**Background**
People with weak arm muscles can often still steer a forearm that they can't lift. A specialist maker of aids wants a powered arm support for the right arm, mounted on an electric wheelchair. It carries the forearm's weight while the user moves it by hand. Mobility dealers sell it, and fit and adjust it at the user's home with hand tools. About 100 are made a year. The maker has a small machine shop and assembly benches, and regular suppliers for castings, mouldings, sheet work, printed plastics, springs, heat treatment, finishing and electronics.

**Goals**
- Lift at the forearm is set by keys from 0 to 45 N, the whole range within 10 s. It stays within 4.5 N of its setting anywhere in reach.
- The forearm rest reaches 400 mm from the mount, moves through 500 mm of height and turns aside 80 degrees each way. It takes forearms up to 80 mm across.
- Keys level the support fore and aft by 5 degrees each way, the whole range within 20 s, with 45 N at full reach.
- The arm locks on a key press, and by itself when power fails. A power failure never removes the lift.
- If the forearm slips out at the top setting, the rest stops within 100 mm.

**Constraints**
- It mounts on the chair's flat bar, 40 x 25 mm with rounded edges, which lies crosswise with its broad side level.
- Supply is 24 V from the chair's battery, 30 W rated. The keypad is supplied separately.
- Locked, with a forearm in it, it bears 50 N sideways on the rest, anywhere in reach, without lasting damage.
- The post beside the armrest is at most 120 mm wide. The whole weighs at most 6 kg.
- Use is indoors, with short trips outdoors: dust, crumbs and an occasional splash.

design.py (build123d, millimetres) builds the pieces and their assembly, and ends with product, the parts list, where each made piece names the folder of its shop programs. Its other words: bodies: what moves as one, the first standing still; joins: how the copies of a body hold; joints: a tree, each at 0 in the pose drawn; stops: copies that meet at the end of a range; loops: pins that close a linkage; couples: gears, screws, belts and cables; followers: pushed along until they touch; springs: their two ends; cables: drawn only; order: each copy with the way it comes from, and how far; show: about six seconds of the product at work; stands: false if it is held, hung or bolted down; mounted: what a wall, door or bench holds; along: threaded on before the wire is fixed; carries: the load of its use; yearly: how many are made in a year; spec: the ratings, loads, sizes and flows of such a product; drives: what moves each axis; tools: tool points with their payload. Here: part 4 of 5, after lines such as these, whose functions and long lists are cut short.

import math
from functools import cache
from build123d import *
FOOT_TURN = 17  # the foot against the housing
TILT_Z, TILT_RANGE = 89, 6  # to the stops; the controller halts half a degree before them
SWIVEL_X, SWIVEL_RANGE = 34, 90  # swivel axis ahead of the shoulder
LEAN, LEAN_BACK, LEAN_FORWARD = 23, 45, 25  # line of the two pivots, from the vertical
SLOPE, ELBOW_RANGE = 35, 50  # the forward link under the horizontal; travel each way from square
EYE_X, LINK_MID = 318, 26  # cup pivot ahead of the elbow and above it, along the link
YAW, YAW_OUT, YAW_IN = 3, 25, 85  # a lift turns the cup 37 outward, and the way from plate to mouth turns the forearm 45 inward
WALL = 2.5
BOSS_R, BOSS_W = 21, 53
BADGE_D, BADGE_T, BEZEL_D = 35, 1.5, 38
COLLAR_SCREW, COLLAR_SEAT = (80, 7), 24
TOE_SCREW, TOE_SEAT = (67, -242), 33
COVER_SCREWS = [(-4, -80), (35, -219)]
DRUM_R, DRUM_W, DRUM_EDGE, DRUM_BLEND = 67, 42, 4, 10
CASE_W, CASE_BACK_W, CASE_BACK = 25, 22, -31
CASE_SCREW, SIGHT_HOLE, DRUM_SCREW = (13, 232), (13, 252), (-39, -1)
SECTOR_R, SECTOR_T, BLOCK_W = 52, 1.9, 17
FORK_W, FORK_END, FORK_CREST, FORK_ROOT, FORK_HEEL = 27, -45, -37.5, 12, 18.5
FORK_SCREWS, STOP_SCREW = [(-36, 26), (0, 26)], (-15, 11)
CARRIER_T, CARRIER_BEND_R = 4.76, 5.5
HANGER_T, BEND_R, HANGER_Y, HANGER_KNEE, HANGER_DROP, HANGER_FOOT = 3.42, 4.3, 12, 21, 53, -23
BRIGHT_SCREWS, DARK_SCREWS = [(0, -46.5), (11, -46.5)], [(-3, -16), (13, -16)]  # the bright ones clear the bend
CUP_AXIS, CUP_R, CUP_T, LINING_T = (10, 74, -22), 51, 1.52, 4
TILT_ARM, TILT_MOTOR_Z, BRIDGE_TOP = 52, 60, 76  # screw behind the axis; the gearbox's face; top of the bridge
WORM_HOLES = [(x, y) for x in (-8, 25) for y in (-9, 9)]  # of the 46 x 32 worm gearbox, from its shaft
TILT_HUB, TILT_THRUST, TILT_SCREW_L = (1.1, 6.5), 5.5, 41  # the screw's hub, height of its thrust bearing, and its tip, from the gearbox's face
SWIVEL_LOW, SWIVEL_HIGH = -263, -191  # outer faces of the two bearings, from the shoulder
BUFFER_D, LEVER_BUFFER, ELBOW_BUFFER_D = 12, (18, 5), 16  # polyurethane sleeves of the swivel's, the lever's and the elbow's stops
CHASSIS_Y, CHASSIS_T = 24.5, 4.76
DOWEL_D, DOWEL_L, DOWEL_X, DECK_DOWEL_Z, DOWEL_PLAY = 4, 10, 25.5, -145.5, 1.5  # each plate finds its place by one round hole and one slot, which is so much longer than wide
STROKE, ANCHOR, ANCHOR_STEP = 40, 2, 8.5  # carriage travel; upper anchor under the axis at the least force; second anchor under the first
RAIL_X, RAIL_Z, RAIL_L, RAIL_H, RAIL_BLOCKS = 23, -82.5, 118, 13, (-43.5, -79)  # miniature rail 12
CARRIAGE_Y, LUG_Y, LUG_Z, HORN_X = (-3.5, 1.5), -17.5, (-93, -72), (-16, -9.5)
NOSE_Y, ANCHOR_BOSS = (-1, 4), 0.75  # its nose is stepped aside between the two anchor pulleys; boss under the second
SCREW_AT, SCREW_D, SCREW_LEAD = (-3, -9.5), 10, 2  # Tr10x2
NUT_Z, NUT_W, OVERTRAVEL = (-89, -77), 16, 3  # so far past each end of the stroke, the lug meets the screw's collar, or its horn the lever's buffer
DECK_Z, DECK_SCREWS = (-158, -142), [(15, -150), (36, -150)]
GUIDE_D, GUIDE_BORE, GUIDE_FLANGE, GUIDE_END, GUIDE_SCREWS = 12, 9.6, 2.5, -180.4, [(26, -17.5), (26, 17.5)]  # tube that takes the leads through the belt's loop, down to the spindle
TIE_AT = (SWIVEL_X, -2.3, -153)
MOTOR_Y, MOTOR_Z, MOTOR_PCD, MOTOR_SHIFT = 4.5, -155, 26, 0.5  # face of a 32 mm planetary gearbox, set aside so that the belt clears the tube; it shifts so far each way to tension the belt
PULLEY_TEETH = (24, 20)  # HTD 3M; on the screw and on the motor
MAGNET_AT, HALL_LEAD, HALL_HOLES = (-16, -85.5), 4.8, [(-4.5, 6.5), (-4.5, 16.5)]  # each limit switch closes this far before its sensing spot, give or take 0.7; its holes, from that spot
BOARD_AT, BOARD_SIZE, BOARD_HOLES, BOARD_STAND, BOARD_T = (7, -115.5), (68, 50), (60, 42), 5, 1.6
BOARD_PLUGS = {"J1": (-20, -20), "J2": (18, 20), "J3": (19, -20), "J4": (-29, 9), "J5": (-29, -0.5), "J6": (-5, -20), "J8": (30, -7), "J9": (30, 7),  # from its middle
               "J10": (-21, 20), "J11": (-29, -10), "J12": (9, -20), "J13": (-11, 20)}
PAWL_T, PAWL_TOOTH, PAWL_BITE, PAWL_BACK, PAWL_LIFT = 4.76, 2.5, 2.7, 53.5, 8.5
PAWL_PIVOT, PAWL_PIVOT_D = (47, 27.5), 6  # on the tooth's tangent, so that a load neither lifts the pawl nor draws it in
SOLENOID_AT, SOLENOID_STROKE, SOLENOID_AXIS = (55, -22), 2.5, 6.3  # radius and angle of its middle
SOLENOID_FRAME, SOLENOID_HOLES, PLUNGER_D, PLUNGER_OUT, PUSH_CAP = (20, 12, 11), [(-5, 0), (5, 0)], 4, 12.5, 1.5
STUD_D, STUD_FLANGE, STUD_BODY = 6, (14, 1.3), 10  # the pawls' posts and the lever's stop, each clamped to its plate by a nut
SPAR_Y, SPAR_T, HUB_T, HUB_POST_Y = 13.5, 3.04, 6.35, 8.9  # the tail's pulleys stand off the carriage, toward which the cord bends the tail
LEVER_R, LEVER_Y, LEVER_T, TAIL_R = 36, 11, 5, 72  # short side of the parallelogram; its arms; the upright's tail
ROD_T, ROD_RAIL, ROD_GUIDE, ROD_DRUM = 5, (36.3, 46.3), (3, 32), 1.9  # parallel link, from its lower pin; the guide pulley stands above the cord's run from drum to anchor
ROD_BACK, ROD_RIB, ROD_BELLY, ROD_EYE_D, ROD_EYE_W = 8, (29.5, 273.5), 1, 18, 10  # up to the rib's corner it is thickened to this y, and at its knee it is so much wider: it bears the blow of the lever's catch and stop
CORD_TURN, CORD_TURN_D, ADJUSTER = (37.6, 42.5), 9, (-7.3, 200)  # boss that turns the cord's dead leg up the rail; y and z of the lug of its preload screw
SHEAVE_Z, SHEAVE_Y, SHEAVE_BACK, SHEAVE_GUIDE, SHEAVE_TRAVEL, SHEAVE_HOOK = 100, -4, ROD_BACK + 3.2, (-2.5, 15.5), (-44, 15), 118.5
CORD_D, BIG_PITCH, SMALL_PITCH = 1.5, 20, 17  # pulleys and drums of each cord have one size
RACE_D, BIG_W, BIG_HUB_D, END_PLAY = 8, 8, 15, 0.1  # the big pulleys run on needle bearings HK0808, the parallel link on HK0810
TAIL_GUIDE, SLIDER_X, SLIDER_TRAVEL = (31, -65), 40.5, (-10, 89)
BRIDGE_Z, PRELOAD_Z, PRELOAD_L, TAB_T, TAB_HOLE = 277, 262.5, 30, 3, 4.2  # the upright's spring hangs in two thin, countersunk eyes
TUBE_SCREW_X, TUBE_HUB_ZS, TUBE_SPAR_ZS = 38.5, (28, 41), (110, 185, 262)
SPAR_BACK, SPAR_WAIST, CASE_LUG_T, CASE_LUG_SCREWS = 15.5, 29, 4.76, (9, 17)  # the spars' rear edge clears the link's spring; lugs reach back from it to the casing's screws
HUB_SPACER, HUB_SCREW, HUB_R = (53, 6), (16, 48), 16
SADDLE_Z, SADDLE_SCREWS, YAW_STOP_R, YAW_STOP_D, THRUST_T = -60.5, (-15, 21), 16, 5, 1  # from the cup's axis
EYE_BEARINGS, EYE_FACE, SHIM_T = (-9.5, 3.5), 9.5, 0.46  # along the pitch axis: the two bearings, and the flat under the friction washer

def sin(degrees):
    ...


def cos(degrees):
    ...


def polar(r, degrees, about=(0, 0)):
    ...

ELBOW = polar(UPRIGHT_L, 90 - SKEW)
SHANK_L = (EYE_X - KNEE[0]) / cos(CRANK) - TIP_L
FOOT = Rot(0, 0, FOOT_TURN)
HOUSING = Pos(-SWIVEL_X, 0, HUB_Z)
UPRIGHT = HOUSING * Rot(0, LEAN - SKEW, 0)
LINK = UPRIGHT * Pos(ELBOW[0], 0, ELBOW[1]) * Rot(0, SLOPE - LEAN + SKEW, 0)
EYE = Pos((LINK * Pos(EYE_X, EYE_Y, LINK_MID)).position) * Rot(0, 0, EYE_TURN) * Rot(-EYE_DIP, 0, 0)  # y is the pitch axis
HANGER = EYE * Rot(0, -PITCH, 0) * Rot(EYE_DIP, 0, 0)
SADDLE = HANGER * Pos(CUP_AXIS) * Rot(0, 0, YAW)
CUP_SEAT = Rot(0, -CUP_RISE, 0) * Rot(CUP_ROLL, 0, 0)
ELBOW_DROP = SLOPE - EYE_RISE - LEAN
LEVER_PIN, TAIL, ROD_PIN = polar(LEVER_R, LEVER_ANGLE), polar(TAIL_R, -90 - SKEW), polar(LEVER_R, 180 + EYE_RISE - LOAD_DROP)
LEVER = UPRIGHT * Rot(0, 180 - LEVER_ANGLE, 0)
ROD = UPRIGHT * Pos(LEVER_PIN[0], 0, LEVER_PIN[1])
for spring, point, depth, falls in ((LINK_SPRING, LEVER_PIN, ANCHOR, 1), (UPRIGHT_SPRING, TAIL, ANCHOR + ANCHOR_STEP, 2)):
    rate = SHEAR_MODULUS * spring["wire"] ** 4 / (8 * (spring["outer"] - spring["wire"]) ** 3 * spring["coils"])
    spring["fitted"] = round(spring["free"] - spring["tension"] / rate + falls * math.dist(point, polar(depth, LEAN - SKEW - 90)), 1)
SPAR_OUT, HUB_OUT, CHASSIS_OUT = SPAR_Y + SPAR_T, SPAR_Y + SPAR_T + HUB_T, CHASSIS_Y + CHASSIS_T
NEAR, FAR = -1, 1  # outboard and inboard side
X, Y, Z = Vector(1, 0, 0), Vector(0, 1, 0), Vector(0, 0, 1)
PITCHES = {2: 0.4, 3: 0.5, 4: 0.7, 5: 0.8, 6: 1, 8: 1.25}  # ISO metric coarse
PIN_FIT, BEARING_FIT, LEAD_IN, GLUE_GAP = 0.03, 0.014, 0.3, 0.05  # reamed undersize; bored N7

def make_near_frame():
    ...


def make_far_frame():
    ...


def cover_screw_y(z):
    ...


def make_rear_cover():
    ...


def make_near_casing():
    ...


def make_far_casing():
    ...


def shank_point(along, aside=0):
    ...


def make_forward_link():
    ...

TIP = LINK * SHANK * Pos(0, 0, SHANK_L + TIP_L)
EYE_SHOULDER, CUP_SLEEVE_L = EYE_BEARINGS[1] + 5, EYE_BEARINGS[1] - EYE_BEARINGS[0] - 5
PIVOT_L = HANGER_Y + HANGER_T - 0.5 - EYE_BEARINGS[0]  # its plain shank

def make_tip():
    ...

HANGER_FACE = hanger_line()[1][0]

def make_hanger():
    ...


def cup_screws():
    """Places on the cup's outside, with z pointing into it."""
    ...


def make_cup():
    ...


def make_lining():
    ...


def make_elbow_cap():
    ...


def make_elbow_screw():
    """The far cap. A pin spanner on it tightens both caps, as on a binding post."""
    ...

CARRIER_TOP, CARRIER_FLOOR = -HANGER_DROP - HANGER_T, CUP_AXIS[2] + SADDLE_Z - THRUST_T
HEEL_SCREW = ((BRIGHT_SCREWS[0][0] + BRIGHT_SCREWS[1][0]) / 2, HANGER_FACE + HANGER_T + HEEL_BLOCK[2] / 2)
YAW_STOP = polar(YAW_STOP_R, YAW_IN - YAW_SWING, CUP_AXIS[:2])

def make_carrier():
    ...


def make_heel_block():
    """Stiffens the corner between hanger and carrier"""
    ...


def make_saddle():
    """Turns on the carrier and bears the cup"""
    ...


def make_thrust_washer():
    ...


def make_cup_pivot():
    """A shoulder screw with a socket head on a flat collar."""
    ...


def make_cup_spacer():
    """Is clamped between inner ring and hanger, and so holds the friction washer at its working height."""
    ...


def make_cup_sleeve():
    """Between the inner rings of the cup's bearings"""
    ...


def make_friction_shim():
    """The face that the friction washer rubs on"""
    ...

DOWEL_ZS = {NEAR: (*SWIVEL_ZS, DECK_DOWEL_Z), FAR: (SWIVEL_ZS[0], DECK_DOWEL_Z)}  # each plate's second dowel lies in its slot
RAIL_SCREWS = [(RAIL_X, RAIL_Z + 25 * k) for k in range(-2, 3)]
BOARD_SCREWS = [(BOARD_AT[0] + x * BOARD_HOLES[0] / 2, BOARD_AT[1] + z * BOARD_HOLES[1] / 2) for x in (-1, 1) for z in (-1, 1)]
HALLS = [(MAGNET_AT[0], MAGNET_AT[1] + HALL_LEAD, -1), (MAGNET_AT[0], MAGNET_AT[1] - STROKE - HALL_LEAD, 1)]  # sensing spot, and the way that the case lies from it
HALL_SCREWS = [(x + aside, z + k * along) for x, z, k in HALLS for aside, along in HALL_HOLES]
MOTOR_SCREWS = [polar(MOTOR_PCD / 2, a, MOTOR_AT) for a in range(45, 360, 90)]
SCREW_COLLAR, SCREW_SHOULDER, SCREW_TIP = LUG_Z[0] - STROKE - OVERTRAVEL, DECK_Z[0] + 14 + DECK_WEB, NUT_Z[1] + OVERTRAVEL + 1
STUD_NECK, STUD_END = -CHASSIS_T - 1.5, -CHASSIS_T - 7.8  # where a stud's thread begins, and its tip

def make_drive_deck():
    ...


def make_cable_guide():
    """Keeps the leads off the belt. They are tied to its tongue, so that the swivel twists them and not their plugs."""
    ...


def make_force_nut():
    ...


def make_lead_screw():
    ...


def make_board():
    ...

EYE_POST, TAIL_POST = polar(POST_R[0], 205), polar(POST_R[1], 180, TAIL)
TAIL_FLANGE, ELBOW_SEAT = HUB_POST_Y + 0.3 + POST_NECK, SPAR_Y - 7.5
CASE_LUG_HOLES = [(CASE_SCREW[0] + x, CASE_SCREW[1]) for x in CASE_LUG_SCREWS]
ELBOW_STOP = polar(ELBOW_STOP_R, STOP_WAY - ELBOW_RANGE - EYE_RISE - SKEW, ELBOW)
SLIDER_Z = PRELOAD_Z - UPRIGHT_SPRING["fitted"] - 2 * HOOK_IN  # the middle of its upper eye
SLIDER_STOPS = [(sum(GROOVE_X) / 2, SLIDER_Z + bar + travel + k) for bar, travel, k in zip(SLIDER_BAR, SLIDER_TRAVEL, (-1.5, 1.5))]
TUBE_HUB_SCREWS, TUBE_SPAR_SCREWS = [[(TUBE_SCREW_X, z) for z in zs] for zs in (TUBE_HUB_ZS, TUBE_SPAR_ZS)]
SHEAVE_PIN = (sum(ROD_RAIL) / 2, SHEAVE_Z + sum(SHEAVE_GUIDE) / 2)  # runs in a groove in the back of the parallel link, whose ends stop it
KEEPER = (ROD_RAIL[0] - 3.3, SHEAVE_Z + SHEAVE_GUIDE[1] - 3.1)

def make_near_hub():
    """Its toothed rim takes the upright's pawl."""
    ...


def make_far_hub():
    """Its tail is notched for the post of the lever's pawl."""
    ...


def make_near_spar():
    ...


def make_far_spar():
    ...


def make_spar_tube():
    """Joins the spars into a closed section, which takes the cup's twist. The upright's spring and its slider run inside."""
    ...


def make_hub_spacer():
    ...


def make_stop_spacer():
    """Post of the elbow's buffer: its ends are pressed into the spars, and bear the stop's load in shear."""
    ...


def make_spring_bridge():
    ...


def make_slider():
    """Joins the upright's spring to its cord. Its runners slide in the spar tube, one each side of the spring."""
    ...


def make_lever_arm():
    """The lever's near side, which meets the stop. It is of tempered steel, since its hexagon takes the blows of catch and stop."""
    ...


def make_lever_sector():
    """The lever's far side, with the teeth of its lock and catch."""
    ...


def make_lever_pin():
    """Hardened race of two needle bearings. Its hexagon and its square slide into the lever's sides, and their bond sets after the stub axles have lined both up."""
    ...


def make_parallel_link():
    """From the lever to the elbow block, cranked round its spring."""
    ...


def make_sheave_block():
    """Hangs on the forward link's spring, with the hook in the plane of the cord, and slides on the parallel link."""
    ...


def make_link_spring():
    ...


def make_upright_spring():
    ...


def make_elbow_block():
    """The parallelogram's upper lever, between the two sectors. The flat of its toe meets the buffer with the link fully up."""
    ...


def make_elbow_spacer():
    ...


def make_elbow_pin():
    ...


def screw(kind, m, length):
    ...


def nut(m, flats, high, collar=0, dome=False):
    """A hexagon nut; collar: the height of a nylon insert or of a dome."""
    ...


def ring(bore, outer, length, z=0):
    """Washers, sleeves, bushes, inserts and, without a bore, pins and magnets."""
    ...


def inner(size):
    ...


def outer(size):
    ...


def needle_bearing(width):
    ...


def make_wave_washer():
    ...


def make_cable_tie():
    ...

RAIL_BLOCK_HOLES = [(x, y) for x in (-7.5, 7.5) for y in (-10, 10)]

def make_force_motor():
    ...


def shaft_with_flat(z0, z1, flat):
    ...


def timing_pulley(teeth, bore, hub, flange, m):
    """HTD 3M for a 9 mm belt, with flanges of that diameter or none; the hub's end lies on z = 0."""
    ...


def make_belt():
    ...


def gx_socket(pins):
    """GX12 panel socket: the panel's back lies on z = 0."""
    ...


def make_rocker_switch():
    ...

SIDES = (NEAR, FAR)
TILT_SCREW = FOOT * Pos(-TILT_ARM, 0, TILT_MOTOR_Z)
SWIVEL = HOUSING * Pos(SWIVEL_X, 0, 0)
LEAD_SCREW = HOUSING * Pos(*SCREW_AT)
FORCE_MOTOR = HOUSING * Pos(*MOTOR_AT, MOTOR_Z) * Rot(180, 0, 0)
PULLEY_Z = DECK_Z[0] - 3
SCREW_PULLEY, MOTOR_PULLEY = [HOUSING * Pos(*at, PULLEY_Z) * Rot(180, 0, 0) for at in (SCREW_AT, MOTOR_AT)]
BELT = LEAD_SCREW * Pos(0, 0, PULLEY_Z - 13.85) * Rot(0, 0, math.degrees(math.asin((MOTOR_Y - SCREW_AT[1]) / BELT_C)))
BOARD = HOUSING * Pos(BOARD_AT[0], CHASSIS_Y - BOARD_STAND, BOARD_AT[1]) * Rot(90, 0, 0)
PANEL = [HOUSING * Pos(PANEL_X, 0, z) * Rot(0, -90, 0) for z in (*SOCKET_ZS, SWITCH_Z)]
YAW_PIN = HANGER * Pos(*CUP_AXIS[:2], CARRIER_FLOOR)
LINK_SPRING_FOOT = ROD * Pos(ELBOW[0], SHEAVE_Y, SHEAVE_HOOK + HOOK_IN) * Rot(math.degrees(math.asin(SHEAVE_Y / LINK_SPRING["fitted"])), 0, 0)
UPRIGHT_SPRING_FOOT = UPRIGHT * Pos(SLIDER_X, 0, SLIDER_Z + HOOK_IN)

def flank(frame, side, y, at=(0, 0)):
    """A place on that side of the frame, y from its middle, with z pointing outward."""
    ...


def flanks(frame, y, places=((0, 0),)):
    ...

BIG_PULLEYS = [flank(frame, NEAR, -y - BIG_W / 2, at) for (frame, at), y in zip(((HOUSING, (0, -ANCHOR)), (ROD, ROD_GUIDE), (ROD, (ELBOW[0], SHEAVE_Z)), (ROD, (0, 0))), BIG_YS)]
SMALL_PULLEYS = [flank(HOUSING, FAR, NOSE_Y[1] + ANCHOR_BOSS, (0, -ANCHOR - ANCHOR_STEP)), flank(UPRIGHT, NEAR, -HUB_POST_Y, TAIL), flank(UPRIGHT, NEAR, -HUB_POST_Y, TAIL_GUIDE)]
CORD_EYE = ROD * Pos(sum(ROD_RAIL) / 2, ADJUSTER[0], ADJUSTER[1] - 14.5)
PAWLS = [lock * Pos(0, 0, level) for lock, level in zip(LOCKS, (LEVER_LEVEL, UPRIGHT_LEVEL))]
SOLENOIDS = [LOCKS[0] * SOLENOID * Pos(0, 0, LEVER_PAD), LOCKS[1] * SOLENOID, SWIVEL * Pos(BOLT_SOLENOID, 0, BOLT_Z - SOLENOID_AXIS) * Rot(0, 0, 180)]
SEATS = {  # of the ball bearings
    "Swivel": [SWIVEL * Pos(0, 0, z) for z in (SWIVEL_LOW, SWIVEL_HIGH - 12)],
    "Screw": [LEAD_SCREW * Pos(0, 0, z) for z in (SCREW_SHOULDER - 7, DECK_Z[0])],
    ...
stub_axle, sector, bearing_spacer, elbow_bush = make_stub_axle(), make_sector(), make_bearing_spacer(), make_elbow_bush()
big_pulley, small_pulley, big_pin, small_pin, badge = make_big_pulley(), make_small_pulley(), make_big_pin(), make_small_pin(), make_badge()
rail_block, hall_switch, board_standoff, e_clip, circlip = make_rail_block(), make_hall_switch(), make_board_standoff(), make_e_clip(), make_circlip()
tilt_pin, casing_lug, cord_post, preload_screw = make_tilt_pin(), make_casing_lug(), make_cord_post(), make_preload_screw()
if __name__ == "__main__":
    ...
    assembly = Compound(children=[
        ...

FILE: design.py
        flank(HOUSING, FAR, LUG_Y, MAGNET_AT) * ring(0, 6, 3),  # Magnet-1
        LEAD_SCREW * make_force_nut(),  # Force nut-1
        LEAD_SCREW * make_lead_screw(),  # Lead screw-1
        HOUSING * make_drive_deck(),  # Drive deck-1
        *[place * inner(708) for place in SEATS["Screw"]],  # Screw bearing inner
        *[place * outer(708) for place in SEATS["Screw"]],  # Screw bearing outer
        *[LEAD_SCREW * Pos(0, 0, z) * bearing_spacer for z in (PULLEY_Z, DECK_Z[0] + 7)],  # Bearing spacer
        SCREW_PULLEY * timing_pulley(PULLEY_TEETH[0], 8, 16, 26, 4),  # Screw pulley-1
        SCREW_PULLEY * Pos(8, 0, 3.75) * Rot(0, 90, 0) * screw("ISO4026", 4, 4),  # Set screw-1
        SCREW_PULLEY * Pos(0, 0, 20.2) * nut(6, 10, 5.2, 1.8),  # Lead screw nut-1
        FORCE_MOTOR * make_force_motor(),  # Force motor-1
        FORCE_MOTOR * shaft_with_flat(-6, 22, 17),  # Force motor shaft-1
        *[HOUSING * Pos(*at, DECK_Z[0]) * Rot(180, 0, 0) * screw("ISO7380", 3, 8) for at in MOTOR_SCREWS],  # Force motor screw
        MOTOR_PULLEY * timing_pulley(PULLEY_TEETH[1], 6, 14, None, 3),  # Motor pulley-1
        MOTOR_PULLEY * Pos(6.5, 0, 3.75) * Rot(0, 90, 0) * screw("ISO4026", 3, 4),  # Small set screw-2
        BELT * make_belt(),  # Belt-1
        HOUSING * make_cable_guide(),  # Cable guide-1
        *[HOUSING * Pos(*at, DECK_Z[0] - GUIDE_FLANGE) * Rot(180, 0, 0) * screw("ISO7380", 4, 8) for at in GUIDE_SCREWS],  # Guide screw
        HOUSING * Location(Plane(TIE_AT, x_dir=Y, z_dir=X)) * make_cable_tie(),  # Cable tie-1
        BOARD * make_board(),  # Board-1
        *[flank(HOUSING, FAR, CHASSIS_Y - BOARD_STAND, at) * board_standoff for at in BOARD_SCREWS],  # Board standoff
        *[flank(HOUSING, NEAR, BOARD_STAND + BOARD_T - CHASSIS_Y, at) * nut(3, 5.5, 2.4, 1.6) for at in BOARD_SCREWS],  # Board nut
        *[flank(HOUSING, FAR, CHASSIS_OUT, at) * screw("ISO7380", 3, 8) for at in BOARD_SCREWS],  # Board screw
        *[HOUSING * Pos(x, 1.5 - CHASSIS_Y, z) * Rot(90 * k, 0, 0) * hall_switch for x, z, k in HALLS],  # Limit switch
        *[flank(HOUSING, FAR, 3 - CHASSIS_Y, at) * screw("ISO7380", 3, 6) for at in HALL_SCREWS],  # Limit switch screw
        UPRIGHT * make_near_hub(),  # Near hub-1
        UPRIGHT * make_far_hub(),  # Far hub-1
        *[place * inner(6901) for place in SEATS["Shoulder"]],  # Shoulder bearing inner
        *[place * outer(6901) for place in SEATS["Shoulder"]],  # Shoulder bearing outer
        UPRIGHT * make_near_spar(),  # Near spar-1
        UPRIGHT * make_far_spar(),  # Far spar-1
        UPRIGHT * make_spar_tube(),  # Spar tube-1
        *[place * screw("ISO10642", 4, 14) for place in flanks(UPRIGHT, HUB_OUT, TUBE_HUB_SCREWS)],  # Tube hub screw
        *[place * screw("ISO10642", 4, 8) for place in flanks(UPRIGHT, SPAR_OUT, TUBE_SPAR_SCREWS)],  # Tube screw
        flank(UPRIGHT, FAR, -SPAR_Y, HUB_SPACER) * make_hub_spacer(),  # Hub spacer-1
        *[place * screw("ISO10642", 4, 20) for place in flanks(UPRIGHT, HUB_OUT, [HUB_SPACER])],  # Hub screw
        *[place * Rot(180, 0, 0) * screw("ISO10642", 4, 8) for place in flanks(UPRIGHT, SPAR_Y, [HUB_SCREW])],  # Short hub screw
        *[UPRIGHT * Pos(CASE_SCREW[0], side * (SPAR_OUT + CASE_LUG_T / 2), CASE_SCREW[1]) * Rot(90, 0, 0) * casing_lug for side in SIDES],  # Casing lug
        *[place * Rot(180, 0, 0) * screw("ISO10642", 3, 8) for place in flanks(UPRIGHT, SPAR_Y, CASE_LUG_HOLES)],  # Lug screw
        flank(UPRIGHT, FAR, 0, ELBOW_STOP) * make_stop_spacer(),  # Stop spacer-1
        flank(UPRIGHT, FAR, -SPAR_Y, ELBOW_STOP) * ring(8 + GLUE_GAP, ELBOW_BUFFER_D, 2 * SPAR_Y),  # Elbow buffer-1
        UPRIGHT * Pos(SLIDER_X, 0, BRIDGE_Z) * make_spring_bridge(),  # Spring bridge-1
        *[place * screw("ISO10642", 3, 10) for place in flanks(UPRIGHT, SPAR_OUT, [(TUBE_SCREW_X, BRIDGE_Z)])],  # Spar screw
        UPRIGHT * Pos(SLIDER_X, 0, PRELOAD_Z) * preload_screw,  # Preload screw-1
        UPRIGHT * Pos(SLIDER_X, 0, BRIDGE_Z + 4) * nut(5, 8, 4.7, 1.5),  # Preload nut-1
        UPRIGHT_SPRING_FOOT * make_upright_spring(),  # Upright spring-1
        UPRIGHT * Pos(SLIDER_X, 0, SLIDER_Z) * make_slider(),  # Slider-1
        *[flank(UPRIGHT, NEAR, SPAR_OUT - 8, at) * ring(0, 3, 8) for at in SLIDER_STOPS],  # Stop pin
        flank(LEVER, NEAR, LEVER_Y + LEVER_T) * Rot(180, 0, 0) * make_lever_arm(),  # Lever arm-1
        LEVER * make_lever_sector(),  # Lever sector-1
        *[place * inner(6800) for place in SEATS["Lever"]],  # Lever bearing inner
        *[place * outer(6800) for place in SEATS["Lever"]],  # Lever bearing outer
        flank(LEVER, FAR, 0, (-LEVER_R, 0)) * make_lever_pin(),  # Lever pin-1
        ROD * make_parallel_link(),  # Parallel link-1

        *[flank(ROD, FAR, y, at) * needle_bearing(ROD_EYE_W) for y, at in ((ROD_BACK - ROD_EYE_W, (0, 0)), (-ROD_EYE_W / 2, ELBOW))],  # Rod bearing
        *[place * cord_post for place in (flank(ROD, NEAR, ROD_T / 2, EYE_POST), flank(UPRIGHT, NEAR, -TAIL_FLANGE, TAIL_POST))],  # Cord post
        CORD_EYE * preload_screw,  # Preload screw-2
        CORD_EYE * Pos(0, 0, 18.5) * nut(5, 8, 4.7, 1.5),  # Preload nut-2
        LINK_SPRING_FOOT * make_link_spring(),  # Link spring-1
        ROD * make_sheave_block(),  # Sheave block-1
        flank(ROD, FAR, SHEAVE_BACK - 5, SHEAVE_PIN) * ring(0, 3, 5),  # Guide pin-1
        flank(ROD, NEAR, ROD_T / 2 + 0.2, KEEPER) * ring(3.2, 9, 0.8),  # Keeper washer-1
        flank(ROD, NEAR, ROD_T / 2 + 1, KEEPER) * screw("ISO7380", 3, 6),  # Keeper screw-1
        flank(ROD, NEAR, CORD_D - SHEAVE_Y, CORD_TURN) * ring(4.3, 12, 1),  # Cord washer-1
        flank(ROD, NEAR, CORD_D - SHEAVE_Y + 1, CORD_TURN) * screw("ISO7380", 4, 8),  # Short screw-1
        *[place * big_pulley for place in BIG_PULLEYS],  # Big pulley
        *[place * needle_bearing(BIG_W) for place in BIG_PULLEYS],  # Big pulley bearing
        *[place * big_pin for place in BIG_PULLEYS[:3]],  # Big pulley pin
        flank(HOUSING, FAR, NOSE_Y[1], (0, -ANCHOR)) * screw("ISO10642", 4, 10),  # Anchor screw-1
        *[flank(ROD, FAR, y, at) * screw("ISO10642", 4, 16) for y, at in ((ROD_BACK, ROD_GUIDE), (SHEAVE_BACK, (ELBOW[0], SHEAVE_Z)))],  # Pulley screw
        *[place * Pos(0, 0, BIG_W + END_PLAY) * circlip for place in BIG_PULLEYS[:3]],  # Pulley clip
        *[place * small_pulley for place in SMALL_PULLEYS],  # Small pulley
        *[place * inner(686) for place in SMALL_PULLEYS],  # Small pulley bearing inner
        *[place * outer(686) for place in SMALL_PULLEYS],  # Small pulley bearing outer
        *[place * small_pin for place in SMALL_PULLEYS],  # Small pulley pin
        LINK * make_elbow_block(),  # Elbow block-1
        flank(LINK, FAR, -13, ROD_PIN) * ring(0, 8, 26),  # Rod pin-1
        *[place * inner(608) for place in SEATS["Elbow"]],  # Elbow bearing inner
        *[place * outer(608) for place in SEATS["Elbow"]],  # Elbow bearing outer
        flank(LINK, FAR, -ELBOW_SEAT) * make_elbow_spacer(),  # Elbow spacer-1
        *[place * elbow_bush for place in flanks(LINK, SPAR_Y - 0.5)],  # Elbow bush
        flank(LINK, FAR, 0) * make_elbow_pin(),  # Elbow pin-1
        *[LINK * Pos(0, y, 0) * sector for y in (-BLOCK_W - SECTOR_T, BLOCK_W)],  # Sector
        *[place * screw("ISO4762", 3, 8) for place in flanks(LINK, BLOCK_W + SECTOR_T, [STOP_SCREW])],  # Sector screw
        LINK * make_forward_link(),  # Forward link-1
        *[place * screw("ISO10642", 6, 20) for place in flanks(LINK, FORK_W, FORK_SCREWS)],  # Fork screw
        TIP * make_tip(),  # Tip-1
        LINK * Pos(*shank_point(SHANK_L - 11), LINK_MID - 9.98) * Rot(180, 0, 0) * screw("ISO4026", 4, 4),  # Set screw-2
        *[place * inner(688) for place in SEATS["Cup"]],  # Cup bearing inner
        *[place * outer(688) for place in SEATS["Cup"]],  # Cup bearing outer
        flank(EYE, FAR, EYE_BEARINGS[0] + 5) * make_cup_sleeve(),  # Cup sleeve-1
        flank(EYE, NEAR, -EYE_BEARINGS[0]) * make_cup_pivot(),  # Cup pivot-1
        flank(EYE, FAR, EYE_SHOULDER) * make_cup_spacer(),  # Cup spacer-1
        flank(EYE, FAR, EYE_FACE) * make_friction_shim(),  # Friction shim-1
        flank(EYE, FAR, EYE_FACE + SHIM_T) * make_wave_washer(),  # Friction washer-1
        flank(EYE, FAR, HANGER_Y + HANGER_T) * ring(6.4, 12, 1.6),  # Pivot washer-1
        flank(EYE, FAR, HANGER_Y + HANGER_T + 1.6) * nut(6, 10, 4.8, 7.2, True),  # Pivot nut-1
        HANGER * make_hanger(),  # Hanger-1
        HANGER * make_heel_block(),  # Heel block-1
        HANGER * make_carrier(),  # Carrier-1
        *[flank(HANGER, NEAR, -HANGER_FACE, at) * screw("ISO7380", 3, 10) for at in BRIGHT_SCREWS],  # Bright screw
        *[HANGER * Pos(*at, -HANGER_DROP) * screw("ISO7380", 4, 8) for at in DARK_SCREWS],  # Carrier screw
        HANGER * Pos(*HEEL_SCREW, CARRIER_TOP - CARRIER_T) * Rot(180, 0, 0) * screw("ISO7380", 4, 12),  # Heel screw-1
        HANGER * Pos(*YAW_STOP, CARRIER_FLOOR - CARRIER_T) * ring(0, YAW_STOP_D, 10),  # Yaw stop pin-1
        YAW_PIN * make_thrust_washer(),  # Thrust washer-1
        YAW_PIN * ring(5.3, 8, 6),  # Yaw sleeve-1
        YAW_PIN * Pos(0, 0, 6) * ring(5.3, 10, 1),  # Yaw washer-1
        YAW_PIN * Pos(0, 0, 7) * screw("ISO7380", 5, 20),  # Yaw screw-1
        YAW_PIN * Pos(0, 0, -CARRIER_T) * Rot(180, 0, 0) * nut(5, 8, 4.7, 1.5),  # Yaw nut-1
        SADDLE * make_saddle(),  # Saddle-1
        *[SADDLE * CUP_SEAT * place * ring(3, 4, 4, -4) for place in cup_screws()],  # Saddle insert
        SADDLE * CUP_SEAT * make_cup(),  # Cup-1
        *[SADDLE * CUP_SEAT * place * Pos(0, 0, CUP_T + 0.05) * screw("ISO7380", 3, 6) for place in cup_screws()],  # Cup screw
        SADDLE * CUP_SEAT * make_lining(),  # Lining-1
        UPRIGHT * make_near_casing(),  # Near casing-1
        UPRIGHT * make_far_casing(),  # Far casing-1
        *[place * screw("ISO10642", 5, 8) for place in flanks(UPRIGHT, CASE_W, [CASE_SCREW])],  # Casing screw
        *[place * screw("ISO4762", 3, 10) for place in flanks(UPRIGHT, DRUM_W - 15, [DRUM_SCREW])],  # Drum screw
        flank(LINK, NEAR, CASE_W) * make_elbow_cap(),  # Elbow cap-1
        flank(LINK, FAR, CASE_W) * make_elbow_screw(),  # Elbow screw-1
        HOUSING * make_rear_cover(),  # Rear cover-1
        *[place * screw("ISO10642", 4, 20) for place in flanks(HOUSING, cover_screw_y(COVER_SCREWS[0][1]), COVER_SCREWS[:1])],  # Upper cover screw
        *[place * screw("ISO10642", 4, 12) for place in flanks(HOUSING, cover_screw_y(COVER_SCREWS[1][1]), COVER_SCREWS[1:])],  # Lower cover screw
        PANEL[0] * gx_socket(7),  # Keypad socket-1
        PANEL[1] * gx_socket(3),  # Supply socket-1
        *[place * Pos(0, 0, 3) * nut(12, 14, 2) for place in PANEL[:2]],  # Socket nut
        PANEL[2] * Pos(0, 0, 3) * make_rocker_switch(),  # Switch-1
        HOUSING * make_near_frame(),  # Near frame-1
        HOUSING * make_far_frame(),  # Far frame-1
        flank(HOUSING, FAR, COLLAR_SEAT, COLLAR_SCREW) * nut(5, 8, 4.7, 1.5),  # Collar nut-1
        flank(HOUSING, NEAR, COLLAR_SEAT, COLLAR_SCREW) * screw("ISO4762", 5, 55),  # Collar screw-1
        *[place * screw("ISO7380", 4, 8) for place in flanks(HOUSING, TOE_SEAT, [TOE_SCREW])],  # Toe screw
        *[place * screw("ISO10642", 5, 16) for place in flanks(HOUSING, BOSS_W - BADGE_T)],  # Badge screw
        *[place * badge for place in flanks(HOUSING, BOSS_W - BADGE_T)],  # Badge
    ])


# ================================================================ Product
def spot(frame, x=0, y=0, z=0):
    return [round(v, 3) for v in (frame * Pos(x, y, z)).position]


def way(frame, direction):
    return [round(v, 6) for v in (frame * Pos(direction)).position - frame.position]


def c(name, *numbers):
    """Copies by their numbers; one number after the name says how many."""
    return [f"{name}-{n}" for n in (range(1, numbers[0] + 1) if len(numbers) == 1 else range(numbers[0], numbers[1] + 1))]


def one(*names):
    return [name if name[-1].isdigit() else f"{name}-1" for name in names]


def made(material, finish, *names, **more):
    return {name: {"folder": name.lower().replace(" ", "_"), "material": material, "finish": finish, **more} for name in names}


def thread(male, d, start, end, pitch=None):
    return {"male": male, "d": d, "pitch": pitch or PITCHES[d], "from": list(start), "to": list(end)}


def unit(bought, material, finish, grams, *threads):
    return {"bought": bought, "material": material, "finish": finish, "grams": grams, **({"threads": list(threads)} if threads else {})}


def hinge(name, on, moves, frame, axis, span=None, **more):
    return {"name": name, "type": "hinge", "on": on, "moves": moves, "at": spot(frame), "axis": way(frame, axis), **({"range": [round(a, 2) for a in span]} if span else {}), **more}


def slide(name, on, moves, frame, span, **more):
    return {**hinge(name, on, moves, frame, Z, span, **more), "type": "slide"}


def put(copies, frame=None, direction=Z, travel=60, **more):
    copies = one(copies) if isinstance(copies, str) and copies[0] != "@" else [copies] if isinstance(copies, str) else copies
    return {"put": copies, **({"from": way(frame, direction), "travel": travel} if frame else {}), **more}


def bearing(name, n=1):
    return [f"{name} bearing inner-{n}", f"{name} bearing outer-{n}"]


def group(name, *steps):
    return {"group": name, "steps": list(steps)}


def reeved(*wheels):
    """A cord's points over wheels (body, frame, (x, z), y, r): anticlockwise in the side view, or clockwise for a negative r."""
    centres = [(UPRIGHT.inverse() * frame * Pos(x, y, z)).position for _, frame, (x, z), y, _ in wheels]
    outs = [math.degrees(math.atan2(b.Z - a.Z, b.X - a.X) - math.acos((u[4] - v[4]) / math.hypot(b.X - a.X, b.Z - a.Z))) for a, b, u, v in zip(centres, centres[1:], wheels, wheels[1:])]
    points = []
    for (body, *_, r), centre, start, end in zip(wheels, centres, outs[:1] + outs, outs + outs[-1:]):
        wrap = (end - start) % 360 if r > 0 else -((start - end) % 360)
        steps = math.ceil(abs(wrap) / 60)
        for a in [start + wrap * k / max(steps, 1) for k in range(steps + 1)]:
            points.append([body, spot(UPRIGHT, centre.X + r * cos(a), centre.Y, centre.Z + r * sin(a)), way(UPRIGHT, (-sin(a), 0, cos(a)))])
    return points


def lead(d, colour, *points):
    """A cable through points (x, y, z, direction) of the housing, or (x, y, z, direction, body) of the foot's frame."""
    frames = [FOOT if len(p) > 4 else HOUSING for p in points]
    return {"d": d, "finish": f"{colour} plastic", "through": [[(*p, "housing")[4], spot(frame, *p[:3]), way(frame, Vector(p[3]).normalized())] for p, frame in zip(points, frames)]}


def plug(name, aside=0, to=-Y):
    """Where a wire meets that plug of the board."""
    return BOARD_AT[0] + BOARD_PLUGS[name][0] + aside, CHASSIS_Y - BOARD_STAND - BOARD_T, BOARD_AT[1] + BOARD_PLUGS[name][1], to


ALU, STRONG_ALU, SHEET_ALU, STAINLESS, BRONZE = "aluminium 6061-T6", "aluminium 7075-T6", "aluminium 5052-H32", "stainless steel 303", "phosphor bronze"
BLACK, BLACK_METAL = "#1c1c1e paint", "#1c1c1e anodised aluminium"
TILT_MOTOR, FORCE_GEARMOTOR = "worm gear motor, 24 V, 5 W, 30 rpm, 0.5 N m, with a 6 mm shaft, a Hall encoder and potted leads", "planetary gear motor 32 mm, 24 V, 20 W, 170 rpm, 1 N m"
RAIL = "profile rail and two carriages miniature 12, tapped from beneath, 118 long, 2.84 kN"
LOCK_SOLENOID = "pull or push solenoid 12 V, 3 W, frame 20 x 12 x 11, stroke 2.5, without spring"
THRUST_BEARING = "miniature thrust ball bearing F10-18M, 10 x 18 x 5.5, 3.5 kN static"
SCREW_BEARING = "angular contact ball bearing 708 A, 8 x 22 x 7, 30 degrees, universally matched, greased, 1.5 kN static"
BALL_BEARINGS = {"Swivel": 6004, "Shoulder": 6901, "Lever": 6800, "Elbow": 608, "Cup": 688, "Small pulley": 686}
STANDARD = {
    "Foot screw": "ISO7380 M5x50", "Tilt motor screw": "ISO10642 M3x20", "Small set screw": "ISO4026 M3x4", "Set screw": "ISO4026 M4x4", "Tilt stop pin": "ISO2338 6x12", "Flange screw": "ISO4762 M4x12",
    "Chassis screw": "ISO7380 M4x12", "Axle screw": "ISO4762 M3x8", "Rail screw": "ISO7380 M4x10", "Carriage screw": "ISO4762 M3x12", "Magnet": "MAGNET 6x3",
    "Lead screw nut": "ISO7040 M6", "Force motor screw": "ISO7380 M3x8", "Board screw": "ISO7380 M3x8", "Board nut": "ISO10511 M3", "Limit switch screw": "ISO7380 M3x6", "Hub screw": "ISO10642 M4x20",
    "Short hub screw": "ISO10642 M4x8", "Spar screw": "ISO10642 M3x10", "Preload nut": "ISO7040 M5", "Short screw": "ISO7380 M4x8", "Stop pin": "ISO2338 3x8", "Keeper screw": "ISO7380 M3x6",
    "Bar screw": "ISO4026 M6x16", "Sensor screw": "ISO7380 M3x6", "Chassis dowel": "ISO2338 4x10", "Pivot washer": "ISO7089 M6", "Pivot nut": "DIN1587 M6", "Heel screw": "ISO7380 M4x12", "Yaw stop pin": "ISO2338 5x10",
    "Yaw washer": "ISO7089 M5", "Yaw screw": "ISO7380 M5x20", "Yaw nut": "ISO7040 M5", "Saddle insert": "INSERT M3x4", "Cup screw": "ISO7380 M3x6", "Drum screw": "ISO4762 M3x10",
    "Lug screw": "ISO10642 M3x8", "Collar nut": "ISO7040 M5", "Collar screw": "ISO4762 M5x55", "Badge screw": "ISO10642 M5x16", "Switch": "SWITCH rocker",
    "Tube hub screw": "ISO10642 M4x14", "Tube screw": "ISO10642 M4x8", "Guide pin": "ISO2338 3x5", "Anchor screw": "ISO10642 M4x10", "Pulley screw": "ISO10642 M4x16",
    "Stud washer": "ISO7089 M6", "Stud nut": "ISO4032 M6", "Pawl clip": "DIN6799 4", "Lever base screw": "ISO10642 M3x8", "Upright base screw": "ISO10642 M3x6", "Bolt pin": "ISO2338 1.5x8",
    "Lever solenoid screw": "ISO4762 M2x10", "Upright solenoid screw": "ISO4762 M2x6", "Swivel solenoid screw": "ISO4762 M2x4", "Bracket screw": "ISO7380 M3x8", "Guide screw": "ISO7380 M4x8", "Clip screw": "ISO7380 M4x8"}
BLACKENED = {"Sector screw": "ISO4762 M3x8", "Fork screw": "ISO10642 M6x20", "Carrier screw": "ISO7380 M4x8", "Casing screw": "ISO10642 M5x8", "Upper cover screw": "ISO10642 M4x20",
             "Lower cover screw": "ISO10642 M4x12"}
pieces = {
    **made("PA12", BLACK, "Near frame", "Far frame", "Rear cover", "Near casing", "Far casing", "Saddle"),
    **made("PA12", "white plastic", "Cable guide", "Lever lock base", "Upright lock base", "Bolt bracket"),
    **made("aluminium 6063-T6", "aluminium", "Spar tube"),
    **made(ALU, BLACK_METAL, "Near cheek", "Far cheek", "Foot bridge", "Foot spacer", "Foot clamp", "Tilt block", "Swivel housing", "Near spar", "Far spar", "Elbow block", "Tip", "Heel block"),
    **made(ALU, "aluminium", "Near plate", "Far plate", "Drive deck", "Far hub", "Hub spacer", "Casing lug", "Spring bridge", "Sector", "Small pulley",
           "Elbow bush", "Cup spacer"),
    **made(STRONG_ALU, "grey anodised aluminium", "Near hub"),
    **made(STRONG_ALU, "aluminium", "Carriage", "Parallel link", "Sheave block", "Stop collar"),
    **made("aluminium A356", BLACK, "Forward link"),
    **made(SHEET_ALU, BLACK, "Hanger", "Carrier", "Cup"),
    **made(STAINLESS, "stainless steel", "Tilt screw", "Tilt pin", "Spindle", "Stub axle", "Lead screw", "Bearing spacer", "Elbow spacer", "Preload screw", "Big pulley", "Small pulley pin",
           "Cord post", "Elbow pin", "Elbow cap", "Elbow screw", "Cup pivot", "Cup sleeve"),
    **made("bearing steel 100Cr6", "ground steel", "Lever pin"),
    **made("case-hardening steel 16MnCr5", "ground steel", "Big pulley pin"),
    **made("wear steel 450 HB", "blackened steel", "Pawl", "Lever sector"),
    **made("alloy steel 42CrMo4", "blackened steel", "Stop spacer", "Lever arm", "Lever stop", "Lever post", "Upright post", "Swivel bolt"),
    **made(BRONZE, "bronze", "Tilt nut", "Force nut", "Friction shim", "Slider"),
    **made("spring steel", "steel", "Link spring", "Upright spring", "Pawl spring", "Bolt spring"),
    **made("acetal (POM)", "black plastic", "Thrust washer"),
    **made("foam", "#0c0c0c foam", "Lining"),
    **made("acrylic", "#7dc832 plastic", "Badge"),
    **made("FR4", "green", "Board"),
    **{name: {"bought": size} for name, size in STANDARD.items()},
    **{name: {"bought": size, "finish": "blackened steel"} for name, size in BLACKENED.items()},
    **{name: {"bought": size, "finish": "stainless steel"} for name, size in (("Bright screw", "ISO7380 M3x10"), ("Toe screw", "ISO7380 M4x8"))},
    **{f"{name} bearing {part}": {"bought": f"BEARING {size}"} for name, size in BALL_BEARINGS.items() for part in ("inner", "outer")},
    "Tilt bush": unit("wrapped composite bush 10 x 12 x 7", "mild steel strip with sintered bronze and PTFE lining", "tin-plated steel", 1.8),
    "Tilt bearing inner": unit(THRUST_BEARING, "bearing steel 100Cr6", "ground steel", 2),
    "Tilt bearing outer": unit(THRUST_BEARING, "bearing steel 100Cr6", "ground steel", 3.4),
    "Screw bearing inner": unit(SCREW_BEARING, "bearing steel 100Cr6", "ground steel", 4),
    "Screw bearing outer": unit(SCREW_BEARING, "bearing steel 100Cr6", "ground steel", 8),
    "Tilt screw bush": unit("plastic plain bush 10 x 12 x 4, dry-running", "bearing-grade nylon", "grey plastic", 0.2),
    "Tilt washer": unit("plastic thrust washer 10 x 18 x 1, dry-running", "bearing-grade nylon", "grey plastic", 0.25),
    "Level sensor": unit("potted inclination sensor 30 x 14 x 5, 3.3 V, I2C, IP67, with a 4-core lead", "plastic", "black plastic", 4),
    "Big pulley bearing": unit("drawn cup needle bearing HK0808, 8 x 12 x 8, 2.75 kN static", "case-hardened sheet steel", "bright steel", 2.7),
    "Rod bearing": unit("drawn cup needle bearing HK0810, 8 x 12 x 10, 4.05 kN static", "case-hardened sheet steel", "bright steel", 3),
    "Rod pin": unit("hardened and ground shaft 8 h6 x 26, with chamfered ends", "hardened steel, 60 HRC", "ground steel", 10.2),
    "Friction washer": {**unit("wave spring washer 15 x 22 x 0.25, for 15 mm shaft, 35 N", "spring steel", "bright steel", 0.39), "flexible": True},
    "Tilt motor": unit(TILT_MOTOR, "zinc alloy", "black steel", 155, *[thread(False, 3, (*at, 0), (*at, -5)) for at in WORM_HOLES]),
    "Tilt motor shaft": unit(TILT_MOTOR, "steel", "steel", 8),
    "Force motor": unit(FORCE_GEARMOTOR, "steel and zinc", "steel", 265, *[thread(False, 3, (*polar(MOTOR_PCD / 2, a), 0), (*polar(MOTOR_PCD / 2, a), -6)) for a in range(45, 360, 90)]),
    "Force motor shaft": unit(FORCE_GEARMOTOR, "steel", "steel", 6),
    "Rail": unit(RAIL, "bearing steel", "ground steel", 76, *[thread(False, 4, (z - RAIL_Z, 0, 0), (z - RAIL_Z, 0, 8)) for _, z in RAIL_SCREWS]),
    "Rail block": unit(RAIL, "bearing steel", "ground steel", 34, *[thread(False, 3, (*at, RAIL_H), (*at, RAIL_H - 3.5)) for at in RAIL_BLOCK_HOLES]),
    "Screw pulley": unit("timing pulley HTD 3M, 24 teeth, 9 mm belt, bore 8", "aluminium 6061", "aluminium", 14, thread(False, 4, (4, 0, 3.75), (8, 0, 3.75))),
    "Motor pulley": unit("timing pulley HTD 3M, 20 teeth, 9 mm belt, bore 6, without flanges", "aluminium 6061", "aluminium", 11, thread(False, 3, (3, 0, 3.75), (7, 0, 3.75))),
    "Belt": {**unit("timing belt round-tooth 3 mm, 9 wide, endless, 195 long, 65 teeth", "rubber", "black rubber", 3.8), "flexible": True},
    "Spindle nut": unit("self-locking shaft nut GUK M20 x 1, with nylon ring", "steel", "zinc steel", 27, thread(False, 20, (0, 0, 0), (0, 0, 9.6), 1)),
    "Swivel stop pin": unit("hardened dowel pin 8 m6 x 18, steel, ISO 8734", "hardened steel, 60 HRC", "ground steel", 7.1),
    "Shoulder stop pin": unit("hardened dowel pin 6 m6 x 16, steel, ISO 8734", "hardened steel, 60 HRC", "ground steel", 3.55),
    "Keeper washer": unit("large or penny washer ISO7093 M3, 9 x 0.8, zinc steel", "mild steel", "zinc steel", 0.35),
    "Cord washer": unit("large or penny washer ISO7093 M4, 12 x 1, zinc steel", "mild steel", "zinc steel", 0.8),
    "Pulley clip": {**unit("shaft circlip DIN 471 8 x 0.8, groove 7.6 x 0.9", "spring steel", "blackened spring steel", 0.235), "flexible": True},
    "Lead bush": unit("polyurethane tube 6 x 4, 90 Shore A, 5 long", "polyurethane rubber", "black rubber", 0.1),
    "Cable tie": {**unit("cable tie 3.6 x 140, nylon, 180 N", "pa66", "natural white nylon", 0.7), "flexible": True},
    "Cable clip": {**unit("nylon P-clip 4 mm, 10 wide, M4, black", "pa6", "black plastic", 0.55), "flexible": True},
    "Solenoid": unit(LOCK_SOLENOID, "steel and copper wire", "zinc steel", 10.2, *[thread(False, 2, (*at, 0), (*at, 1)) for at in SOLENOID_HOLES]),
    "Plunger": unit(LOCK_SOLENOID, "nickel-plated steel", "steel", 2.2),
    "Tooth sensor": unit("potted magnetoresistive gear tooth sensor 10 x 6 x 3 with its magnet, 3.3 V, two outputs in quadrature, with a 4-core lead", "plastic", "black plastic", 1.5),
    "Yaw sleeve": unit("round spacer M5 x 6, bore 5.3, outside 8, stainless steel", "stainless steel", "stainless steel", 1.3),
    "Board standoff": unit("male-female hexagon standoff M3 x 5 + 6, 5.5 across flats, brass", "brass", "brass", 1.2, thread(True, 3, (0, 0, -0.75), (0, 0, -6)), thread(False, 3, (0, 0, 5), (0, 0, 1.5))),
    "Shoulder buffer": unit("polyurethane tube 10 x 6, 90 Shore A, 7 long", "polyurethane rubber", "black rubber", 0.4),
    "Swivel buffer": unit("polyurethane tube 12 x 8, 90 Shore A, 7 long", "polyurethane rubber", "black rubber", 0.5),
    "Lever buffer": unit("polyurethane tube 18 x 8, 90 Shore A, 5 long", "polyurethane rubber", "black rubber", 1.2),
    "Elbow buffer": unit("polyurethane tube 16 x 8, 90 Shore A, 27 long", "polyurethane rubber", "black rubber", 4.9),
    "Limit switch": unit("Hall sensor in flanged case 23 x 11 x 3, omnipolar, 15 mT, 3 to 24 V, open collector, with a 3-core lead", "plastic", "black plastic", 2),
    "Supply socket": unit("GX aviation connector, 12 mm panel socket, 3 pins, 125 V, 5 A", "zinc alloy, nickel plated", "nickel", 6, thread(True, 12, (0, 0, 0), (0, 0, 9.5), 1)),
    "Keypad socket": unit("GX aviation connector, 12 mm panel socket, 7 pins, 125 V, 3 A", "zinc alloy, nickel plated", "nickel", 6, thread(True, 12, (0, 0, 0), (0, 0, 9.5), 1)),
    "Socket nut": unit("hex panel nut M12x1, 14 across flats, 2 high", "brass, nickel plated", "nickel", 1, thread(False, 12, (0, 0, 0), (0, 0, 2), 1)),
}
for name, threads in {  # where two made pieces screw together, or a made one takes a nut
    "Tilt screw": [thread(True, 8, (0, 0, BRIDGE_TOP - TILT_MOTOR_Z + 3), (0, 0, TILT_SCREW_L))], "Tilt nut": [thread(False, 8, (0, -6, 0), (0, 6, 0))],
    "Lead screw": [thread(True, SCREW_D, (0, 0, SCREW_COLLAR + 3), (0, 0, SCREW_TIP), SCREW_LEAD)], "Force nut": [thread(False, SCREW_D, (0, 0, NUT_Z[0]), (0, 0, NUT_Z[1]), SCREW_LEAD)],
    "Preload screw": [thread(True, 5, (0, 0, 6.6), (0, 0, PRELOAD_L))], "Cup pivot": [thread(True, 6, (0, 0, -PIVOT_L - 2), (0, 0, -PIVOT_L - 8.2))],
    **dict.fromkeys(("Lever stop", "Lever post", "Upright post"), [thread(True, STUD_D, (0, 0, STUD_NECK), (0, 0, STUD_END))]),
    **dict.fromkeys(("Elbow cap", "Elbow screw"), [thread(True, 5, (0, 0, -2), (0, 0, -11))]),
    "Elbow pin": [thread(False, 5, (0, 0, side * (CASE_W - WALL - 0.1)), (0, 0, side * (CASE_W - WALL - 10.6))) for side in SIDES],
}.items():
    pieces[name] = {**pieces[name], "threads": threads}

PULLEYS = [("anchor pulley", "carriage", "Big", 1), ("guide pulley", "parallel link", "Big", 2), ("sheave", "sheave block", "Big", 3), ("lever pulley", "lever", "Big", 4),
           ("second anchor pulley", "carriage", "Small", 1), ("tail pulley", "upright", "Small", 2), ("tail guide pulley", "upright", "Small", 3)]
PULLEY_RINGS = {"Big": "Big pulley bearing", "Small": "Small pulley bearing outer"}
bodies = {
    "foot": one("Near cheek", "Far cheek", "Foot bridge", "Foot spacer", "Foot clamp", "Tilt motor", "Tilt bearing outer", "Tilt screw bush", "Tilt washer", "Level sensor")
    + c("Foot screw", 5) + c("Bar screw", 2) + c("Tilt bush", 2) + c("Tilt stop pin", 2) + c("Tilt motor screw", 4) + c("Sensor screw", 2),
    "tilt screw": one("Tilt screw", "Tilt motor shaft", "Small set screw", "Tilt bearing inner"),
    "tilt nut": one("Tilt nut"),
    "neck": one("Tilt block", "Spindle", "Stop collar", "Swivel stop pin", "Swivel buffer", "Spindle nut") + c("Tilt pin", 2) + c("Flange screw", 4) + c("Swivel bearing inner", 2),
    "housing": one("Near plate", "Far plate", "Lever stop", "Lever buffer", "Swivel housing", "Rail", "Drive deck", "Force motor", "Belt", "Cable guide", "Cable tie", "Board",
                   "Lever post", "Upright post", "Lever lock base", "Upright lock base", "Tooth sensor", "Bolt bracket", "Bolt spring",
                   "Rear cover", "Keypad socket", "Supply socket", "Switch", "Near frame", "Far frame", "Collar nut", "Collar screw")
    + [copy for name in ("Swivel bearing outer", "Stub axle", "Shoulder stop pin", "Shoulder buffer", "Screw bearing outer", "Limit switch", "Shoulder bearing inner",
                         "Lever bearing inner", "Upper cover screw", "Lower cover screw", "Socket nut", "Toe screw", "Badge screw", "Badge", "Pawl clip", "Pawl spring", "Lever base screw", "Upright base screw",
                         "Lever solenoid screw", "Upright solenoid screw", "Swivel solenoid screw", "Bracket screw", "Guide screw", "Cable clip", "Clip screw") for copy in c(name, 2)]
    + c("Solenoid", 3) + c("Lead bush", 3) + c("Stud washer", 3) + c("Stud nut", 3)
    + c("Chassis screw", 12) + c("Chassis dowel", 5) + c("Axle screw", 6) + c("Rail screw", 5) + c("Force motor screw", 4) + c("Board standoff", 4) + c("Board nut", 4) + c("Board screw", 4) + c("Limit switch screw", 4),
    "lever plunger": one("Plunger-1"),
    "upright plunger": one("Plunger-2"),
    "swivel bolt": one("Plunger-3", "Swivel bolt", "Bolt pin"),
    "lever pawl": one("Pawl-1"),
    "upright pawl": one("Pawl-2"),
    "force motor": one("Force motor shaft", "Motor pulley", "Small set screw-2"),
    "lead screw": one("Lead screw", "Screw pulley", "Set screw", "Lead screw nut") + c("Bearing spacer", 2) + c("Screw bearing inner", 2),
    "carriage": one("Carriage", "Magnet", "Force nut", "Big pulley pin", "Anchor screw", "Pulley clip", "Small pulley pin", "Small pulley bearing inner") + c("Rail block", 2) + c("Carriage screw", 8),
    "upright": one("Near hub", "Far hub", "Near spar", "Far spar", "Spar tube", "Hub spacer", "Stop spacer", "Elbow buffer", "Spring bridge", "Preload screw", "Preload nut", "Upright spring", "Elbow pin", "Elbow spacer", "Elbow cap", "Elbow screw", "Near casing", "Far casing")
    + [copy for name in ("Shoulder bearing outer", "Hub screw", "Stop pin", "Short hub screw", "Elbow bearing inner", "Elbow bush", "Casing lug", "Spar screw", "Casing screw", "Drum screw") for copy in c(name, 2)]
    + one("Cord post-2") + c("Tube hub screw", 4) + c("Tube screw", 6) + c("Lug screw", 4) + c("Small pulley pin", 2, 3) + c("Small pulley bearing inner", 2, 3),
    "slider": one("Slider"),
    "lever": one("Lever pin", "Lever arm", "Lever sector") + c("Lever bearing outer", 2),
    "parallel link": one("Parallel link", "Link spring", "Cord washer", "Short screw", "Cord post", "Preload screw-2", "Preload nut-2", "Big pulley pin-2", "Pulley screw-1", "Pulley clip-2") + c("Rod bearing", 2),
    "sheave block": one("Sheave block", "Keeper washer", "Keeper screw", "Guide pin", "Big pulley pin-3", "Pulley screw-2", "Pulley clip-3"),

    "forward link": one("Elbow block", "Rod pin", "Forward link", "Tip", "Friction shim", "Set screw-2") + c("Elbow bearing outer", 2) + c("Sector", 2) + c("Sector screw", 2) + c("Fork screw", 4) + c("Cup bearing outer", 2),
    "hanger": one("Hanger", "Heel block", "Carrier", "Cup sleeve", "Cup pivot", "Cup spacer", "Friction washer", "Pivot washer", "Pivot nut", "Heel screw", "Yaw stop pin", "Thrust washer", "Yaw sleeve", "Yaw washer", "Yaw screw", "Yaw nut")
    + c("Cup bearing inner", 2) + c("Bright screw", 2) + c("Carrier screw", 2),
    "cup": one("Saddle", "Cup", "Lining") + c("Saddle insert", 2) + c("Cup screw", 2),
    **{name: [f"{size} pulley-{n}", f"{PULLEY_RINGS[size]}-{n}"] for name, _, size, n in PULLEYS},
}

PRESSED = [
    ("Tilt bush-1", "Near cheek"), ("Tilt bush-2", "Far cheek"), ("Tilt stop pin-1", "Near cheek"), ("Tilt stop pin-2", "Far cheek"), ("Tilt screw bush", "Foot bridge"), ("Rod pin", "Elbow block"),
    ("Shoulder bearing outer-1", "Near hub"), ("Shoulder bearing outer-2", "Far hub"), ("Elbow bush-1", "Near spar"), ("Elbow bush-2", "Far spar"), ("Stop spacer", "Near spar"), ("Stop spacer", "Far spar"),
    ("Lever bearing outer-1", "Lever arm"), ("Lever bearing outer-2", "Lever sector"), ("Guide pin", "Sheave block"), ("Bolt pin", "Plunger-3"), ("Small pulley pin-1", "Carriage"), ("Small pulley pin-2", "Far hub"), ("Small pulley pin-3", "Far hub"),
    ("Cord post-1", "Parallel link"), ("Cord post-2", "Far hub"), ("Swivel stop pin", "Stop collar"), ("Shoulder stop pin-1", "Near plate"), ("Shoulder stop pin-2", "Far plate"), ("Yaw stop pin", "Carrier"),
    *zip(c("Lead bush", 3), ("Near plate", "Far plate", "Far plate")),
    *[(f"{a}-{n}", b.format(n)) for n in (1, 2) for a, b in (
        ("Tilt pin", "Tilt block"), ("Swivel bearing outer", "Swivel housing"), ("Screw bearing outer", "Drive deck"),
        ("Shoulder bearing inner", "Stub axle-{}"), ("Lever bearing inner", "Stub axle-{}"), ("Rod bearing", "Parallel link"),
        ("Swivel bearing inner", "Spindle"), ("Screw bearing inner", "Lead screw"), ("Cup bearing inner", "Cup pivot"), ("Stop pin", "Near spar"), ("Elbow bearing outer", "Elbow block"), ("Cup bearing outer", "Tip"), ("Saddle insert", "Saddle"))],
    *zip(c("Chassis dowel", 5), ["Drive deck" if z == DECK_DOWEL_Z else "Swivel housing" for side in SIDES for z in DOWEL_ZS[side]]),
    *[(f"{PULLEY_RINGS[size]}-{n}", f"{size} pulley-{n}") for _, _, size, n in PULLEYS],
    *zip(c("Small pulley bearing inner", 3), c("Small pulley pin", 3))]
GLUED = [("Tooth sensor", "Lever lock base"), ("Magnet", "Carriage"), ("Tip", "Forward link"), ("Friction shim", "Tip"), ("Lining", "Cup"), ("Badge-1", "Near frame"), ("Badge-2", "Far frame"),
         ("Lever arm", "Lever pin"), ("Lever sector", "Lever pin"), ("Swivel buffer", "Swivel stop pin"), ("Lever buffer", "Lever stop"), ("Elbow buffer", "Stop spacer"), *zip(c("Shoulder buffer", 2), c("Shoulder stop pin", 2))]

TILT_LIFT = TILT_ARM * sin(TILT_RANGE) / cos(TILT_RANGE)
SHOULDER_SPAN, ELBOW_SPAN = (-LEAN_BACK - LEAN, LEAN_FORWARD - LEAN), (-ELBOW_RANGE - ELBOW_DROP, ELBOW_RANGE - ELBOW_DROP)
YAW_SPAN = (-YAW_OUT - YAW, YAW_IN - YAW)
LOCK_NAMES = ("lever lock", "upright lock", "swivel lock")
OPEN, SHUT = dict.fromkeys(LOCK_NAMES, SOLENOID_STROKE), dict.fromkeys(LOCK_NAMES, 0)
PAWLS_OPEN = dict.fromkeys(LOCK_NAMES[:2], SOLENOID_STROKE)
joints = [
    hinge("tilt", "foot", "neck", FOOT * Pos(0, 0, TILT_Z), Y, (-TILT_RANGE, TILT_RANGE)),
    slide("tilt nut", "foot", "tilt nut", FOOT * Pos(-TILT_ARM, 0, TILT_Z), (-TILT_LIFT, TILT_LIFT)),
    hinge("tilt screw", "foot", "tilt screw", TILT_SCREW, Z),
    hinge("swivel", "neck", "housing", SWIVEL * Pos(0, 0, SWIVEL_LOW), Z, (FOOT_TURN - SWIVEL_RANGE, FOOT_TURN + SWIVEL_RANGE), after={"swivel lock": SOLENOID_STROKE}, holds_by=one("Swivel bolt", "Stop collar")),
    *[slide(name, "housing", moves, place * Pos(0, 0, SOLENOID_AXIS) * Rot(0, 90, 0), (0, SOLENOID_STROKE)) for name, moves, place in zip(LOCK_NAMES, ("lever plunger", "upright plunger", "swivel bolt"), SOLENOIDS)],
    *[hinge(name, "housing", name, place * Pos(*PAWL_PIVOT, PAWL_T / 2), Z, (0, PAWL_LIFT)) for name, place in zip(("lever pawl", "upright pawl"), PAWLS)],
    slide("force", "housing", "carriage", LEAD_SCREW * Pos(0, 0, NUT_Z[1]), (-STROKE, 0)),
    hinge("lead screw", "housing", "lead screw", SCREW_PULLEY, -Z),
    hinge("force motor", "housing", "force motor", MOTOR_PULLEY, -Z),
    hinge("shoulder", "housing", "upright", HOUSING, Y, SHOULDER_SPAN, after=PAWLS_OPEN, holds_by=one("Pawl-2", "Near hub")),
    hinge("elbow", "upright", "forward link", LINK, Y, ELBOW_SPAN, after={**PAWLS_OPEN, "shoulder": -LEAN}, holds_by=one("Pawl-1", "Lever sector")),  # through the parallel link
    hinge("lever", "housing", "lever", HOUSING, Y, holds_by=one("Pawl-1", "Lever sector")),  # its buffer limits shoulder and elbow together, at LEVER_UP; each range is listed alone
    hinge("parallel link", "lever", "parallel link", ROD, Y),
    slide("slider", "upright", "slider", UPRIGHT * Pos(SLIDER_X, 0, SLIDER_Z), SLIDER_TRAVEL),
    slide("sheave block", "parallel link", "sheave block", ROD * Pos(sum(ROD_RAIL) / 2, 0, SHEAVE_Z), SHEAVE_TRAVEL),
    hinge("cup pitch", "forward link", "hanger", EYE, Y, holds_by=one("Friction washer", "Friction shim")),  # holds the empty cup; the forearm turns it freely
    hinge("cup yaw", "hanger", "cup", YAW_PIN, Z, YAW_SPAN, holds_by="hand"),
    *[hinge(name, on, name, (BIG_PULLEYS if size == "Big" else SMALL_PULLEYS)[n - 1] * Pos(0, 0, BIG_W / 2 if size == "Big" else 2.5), Z) for name, on, size, n in PULLEYS],
]
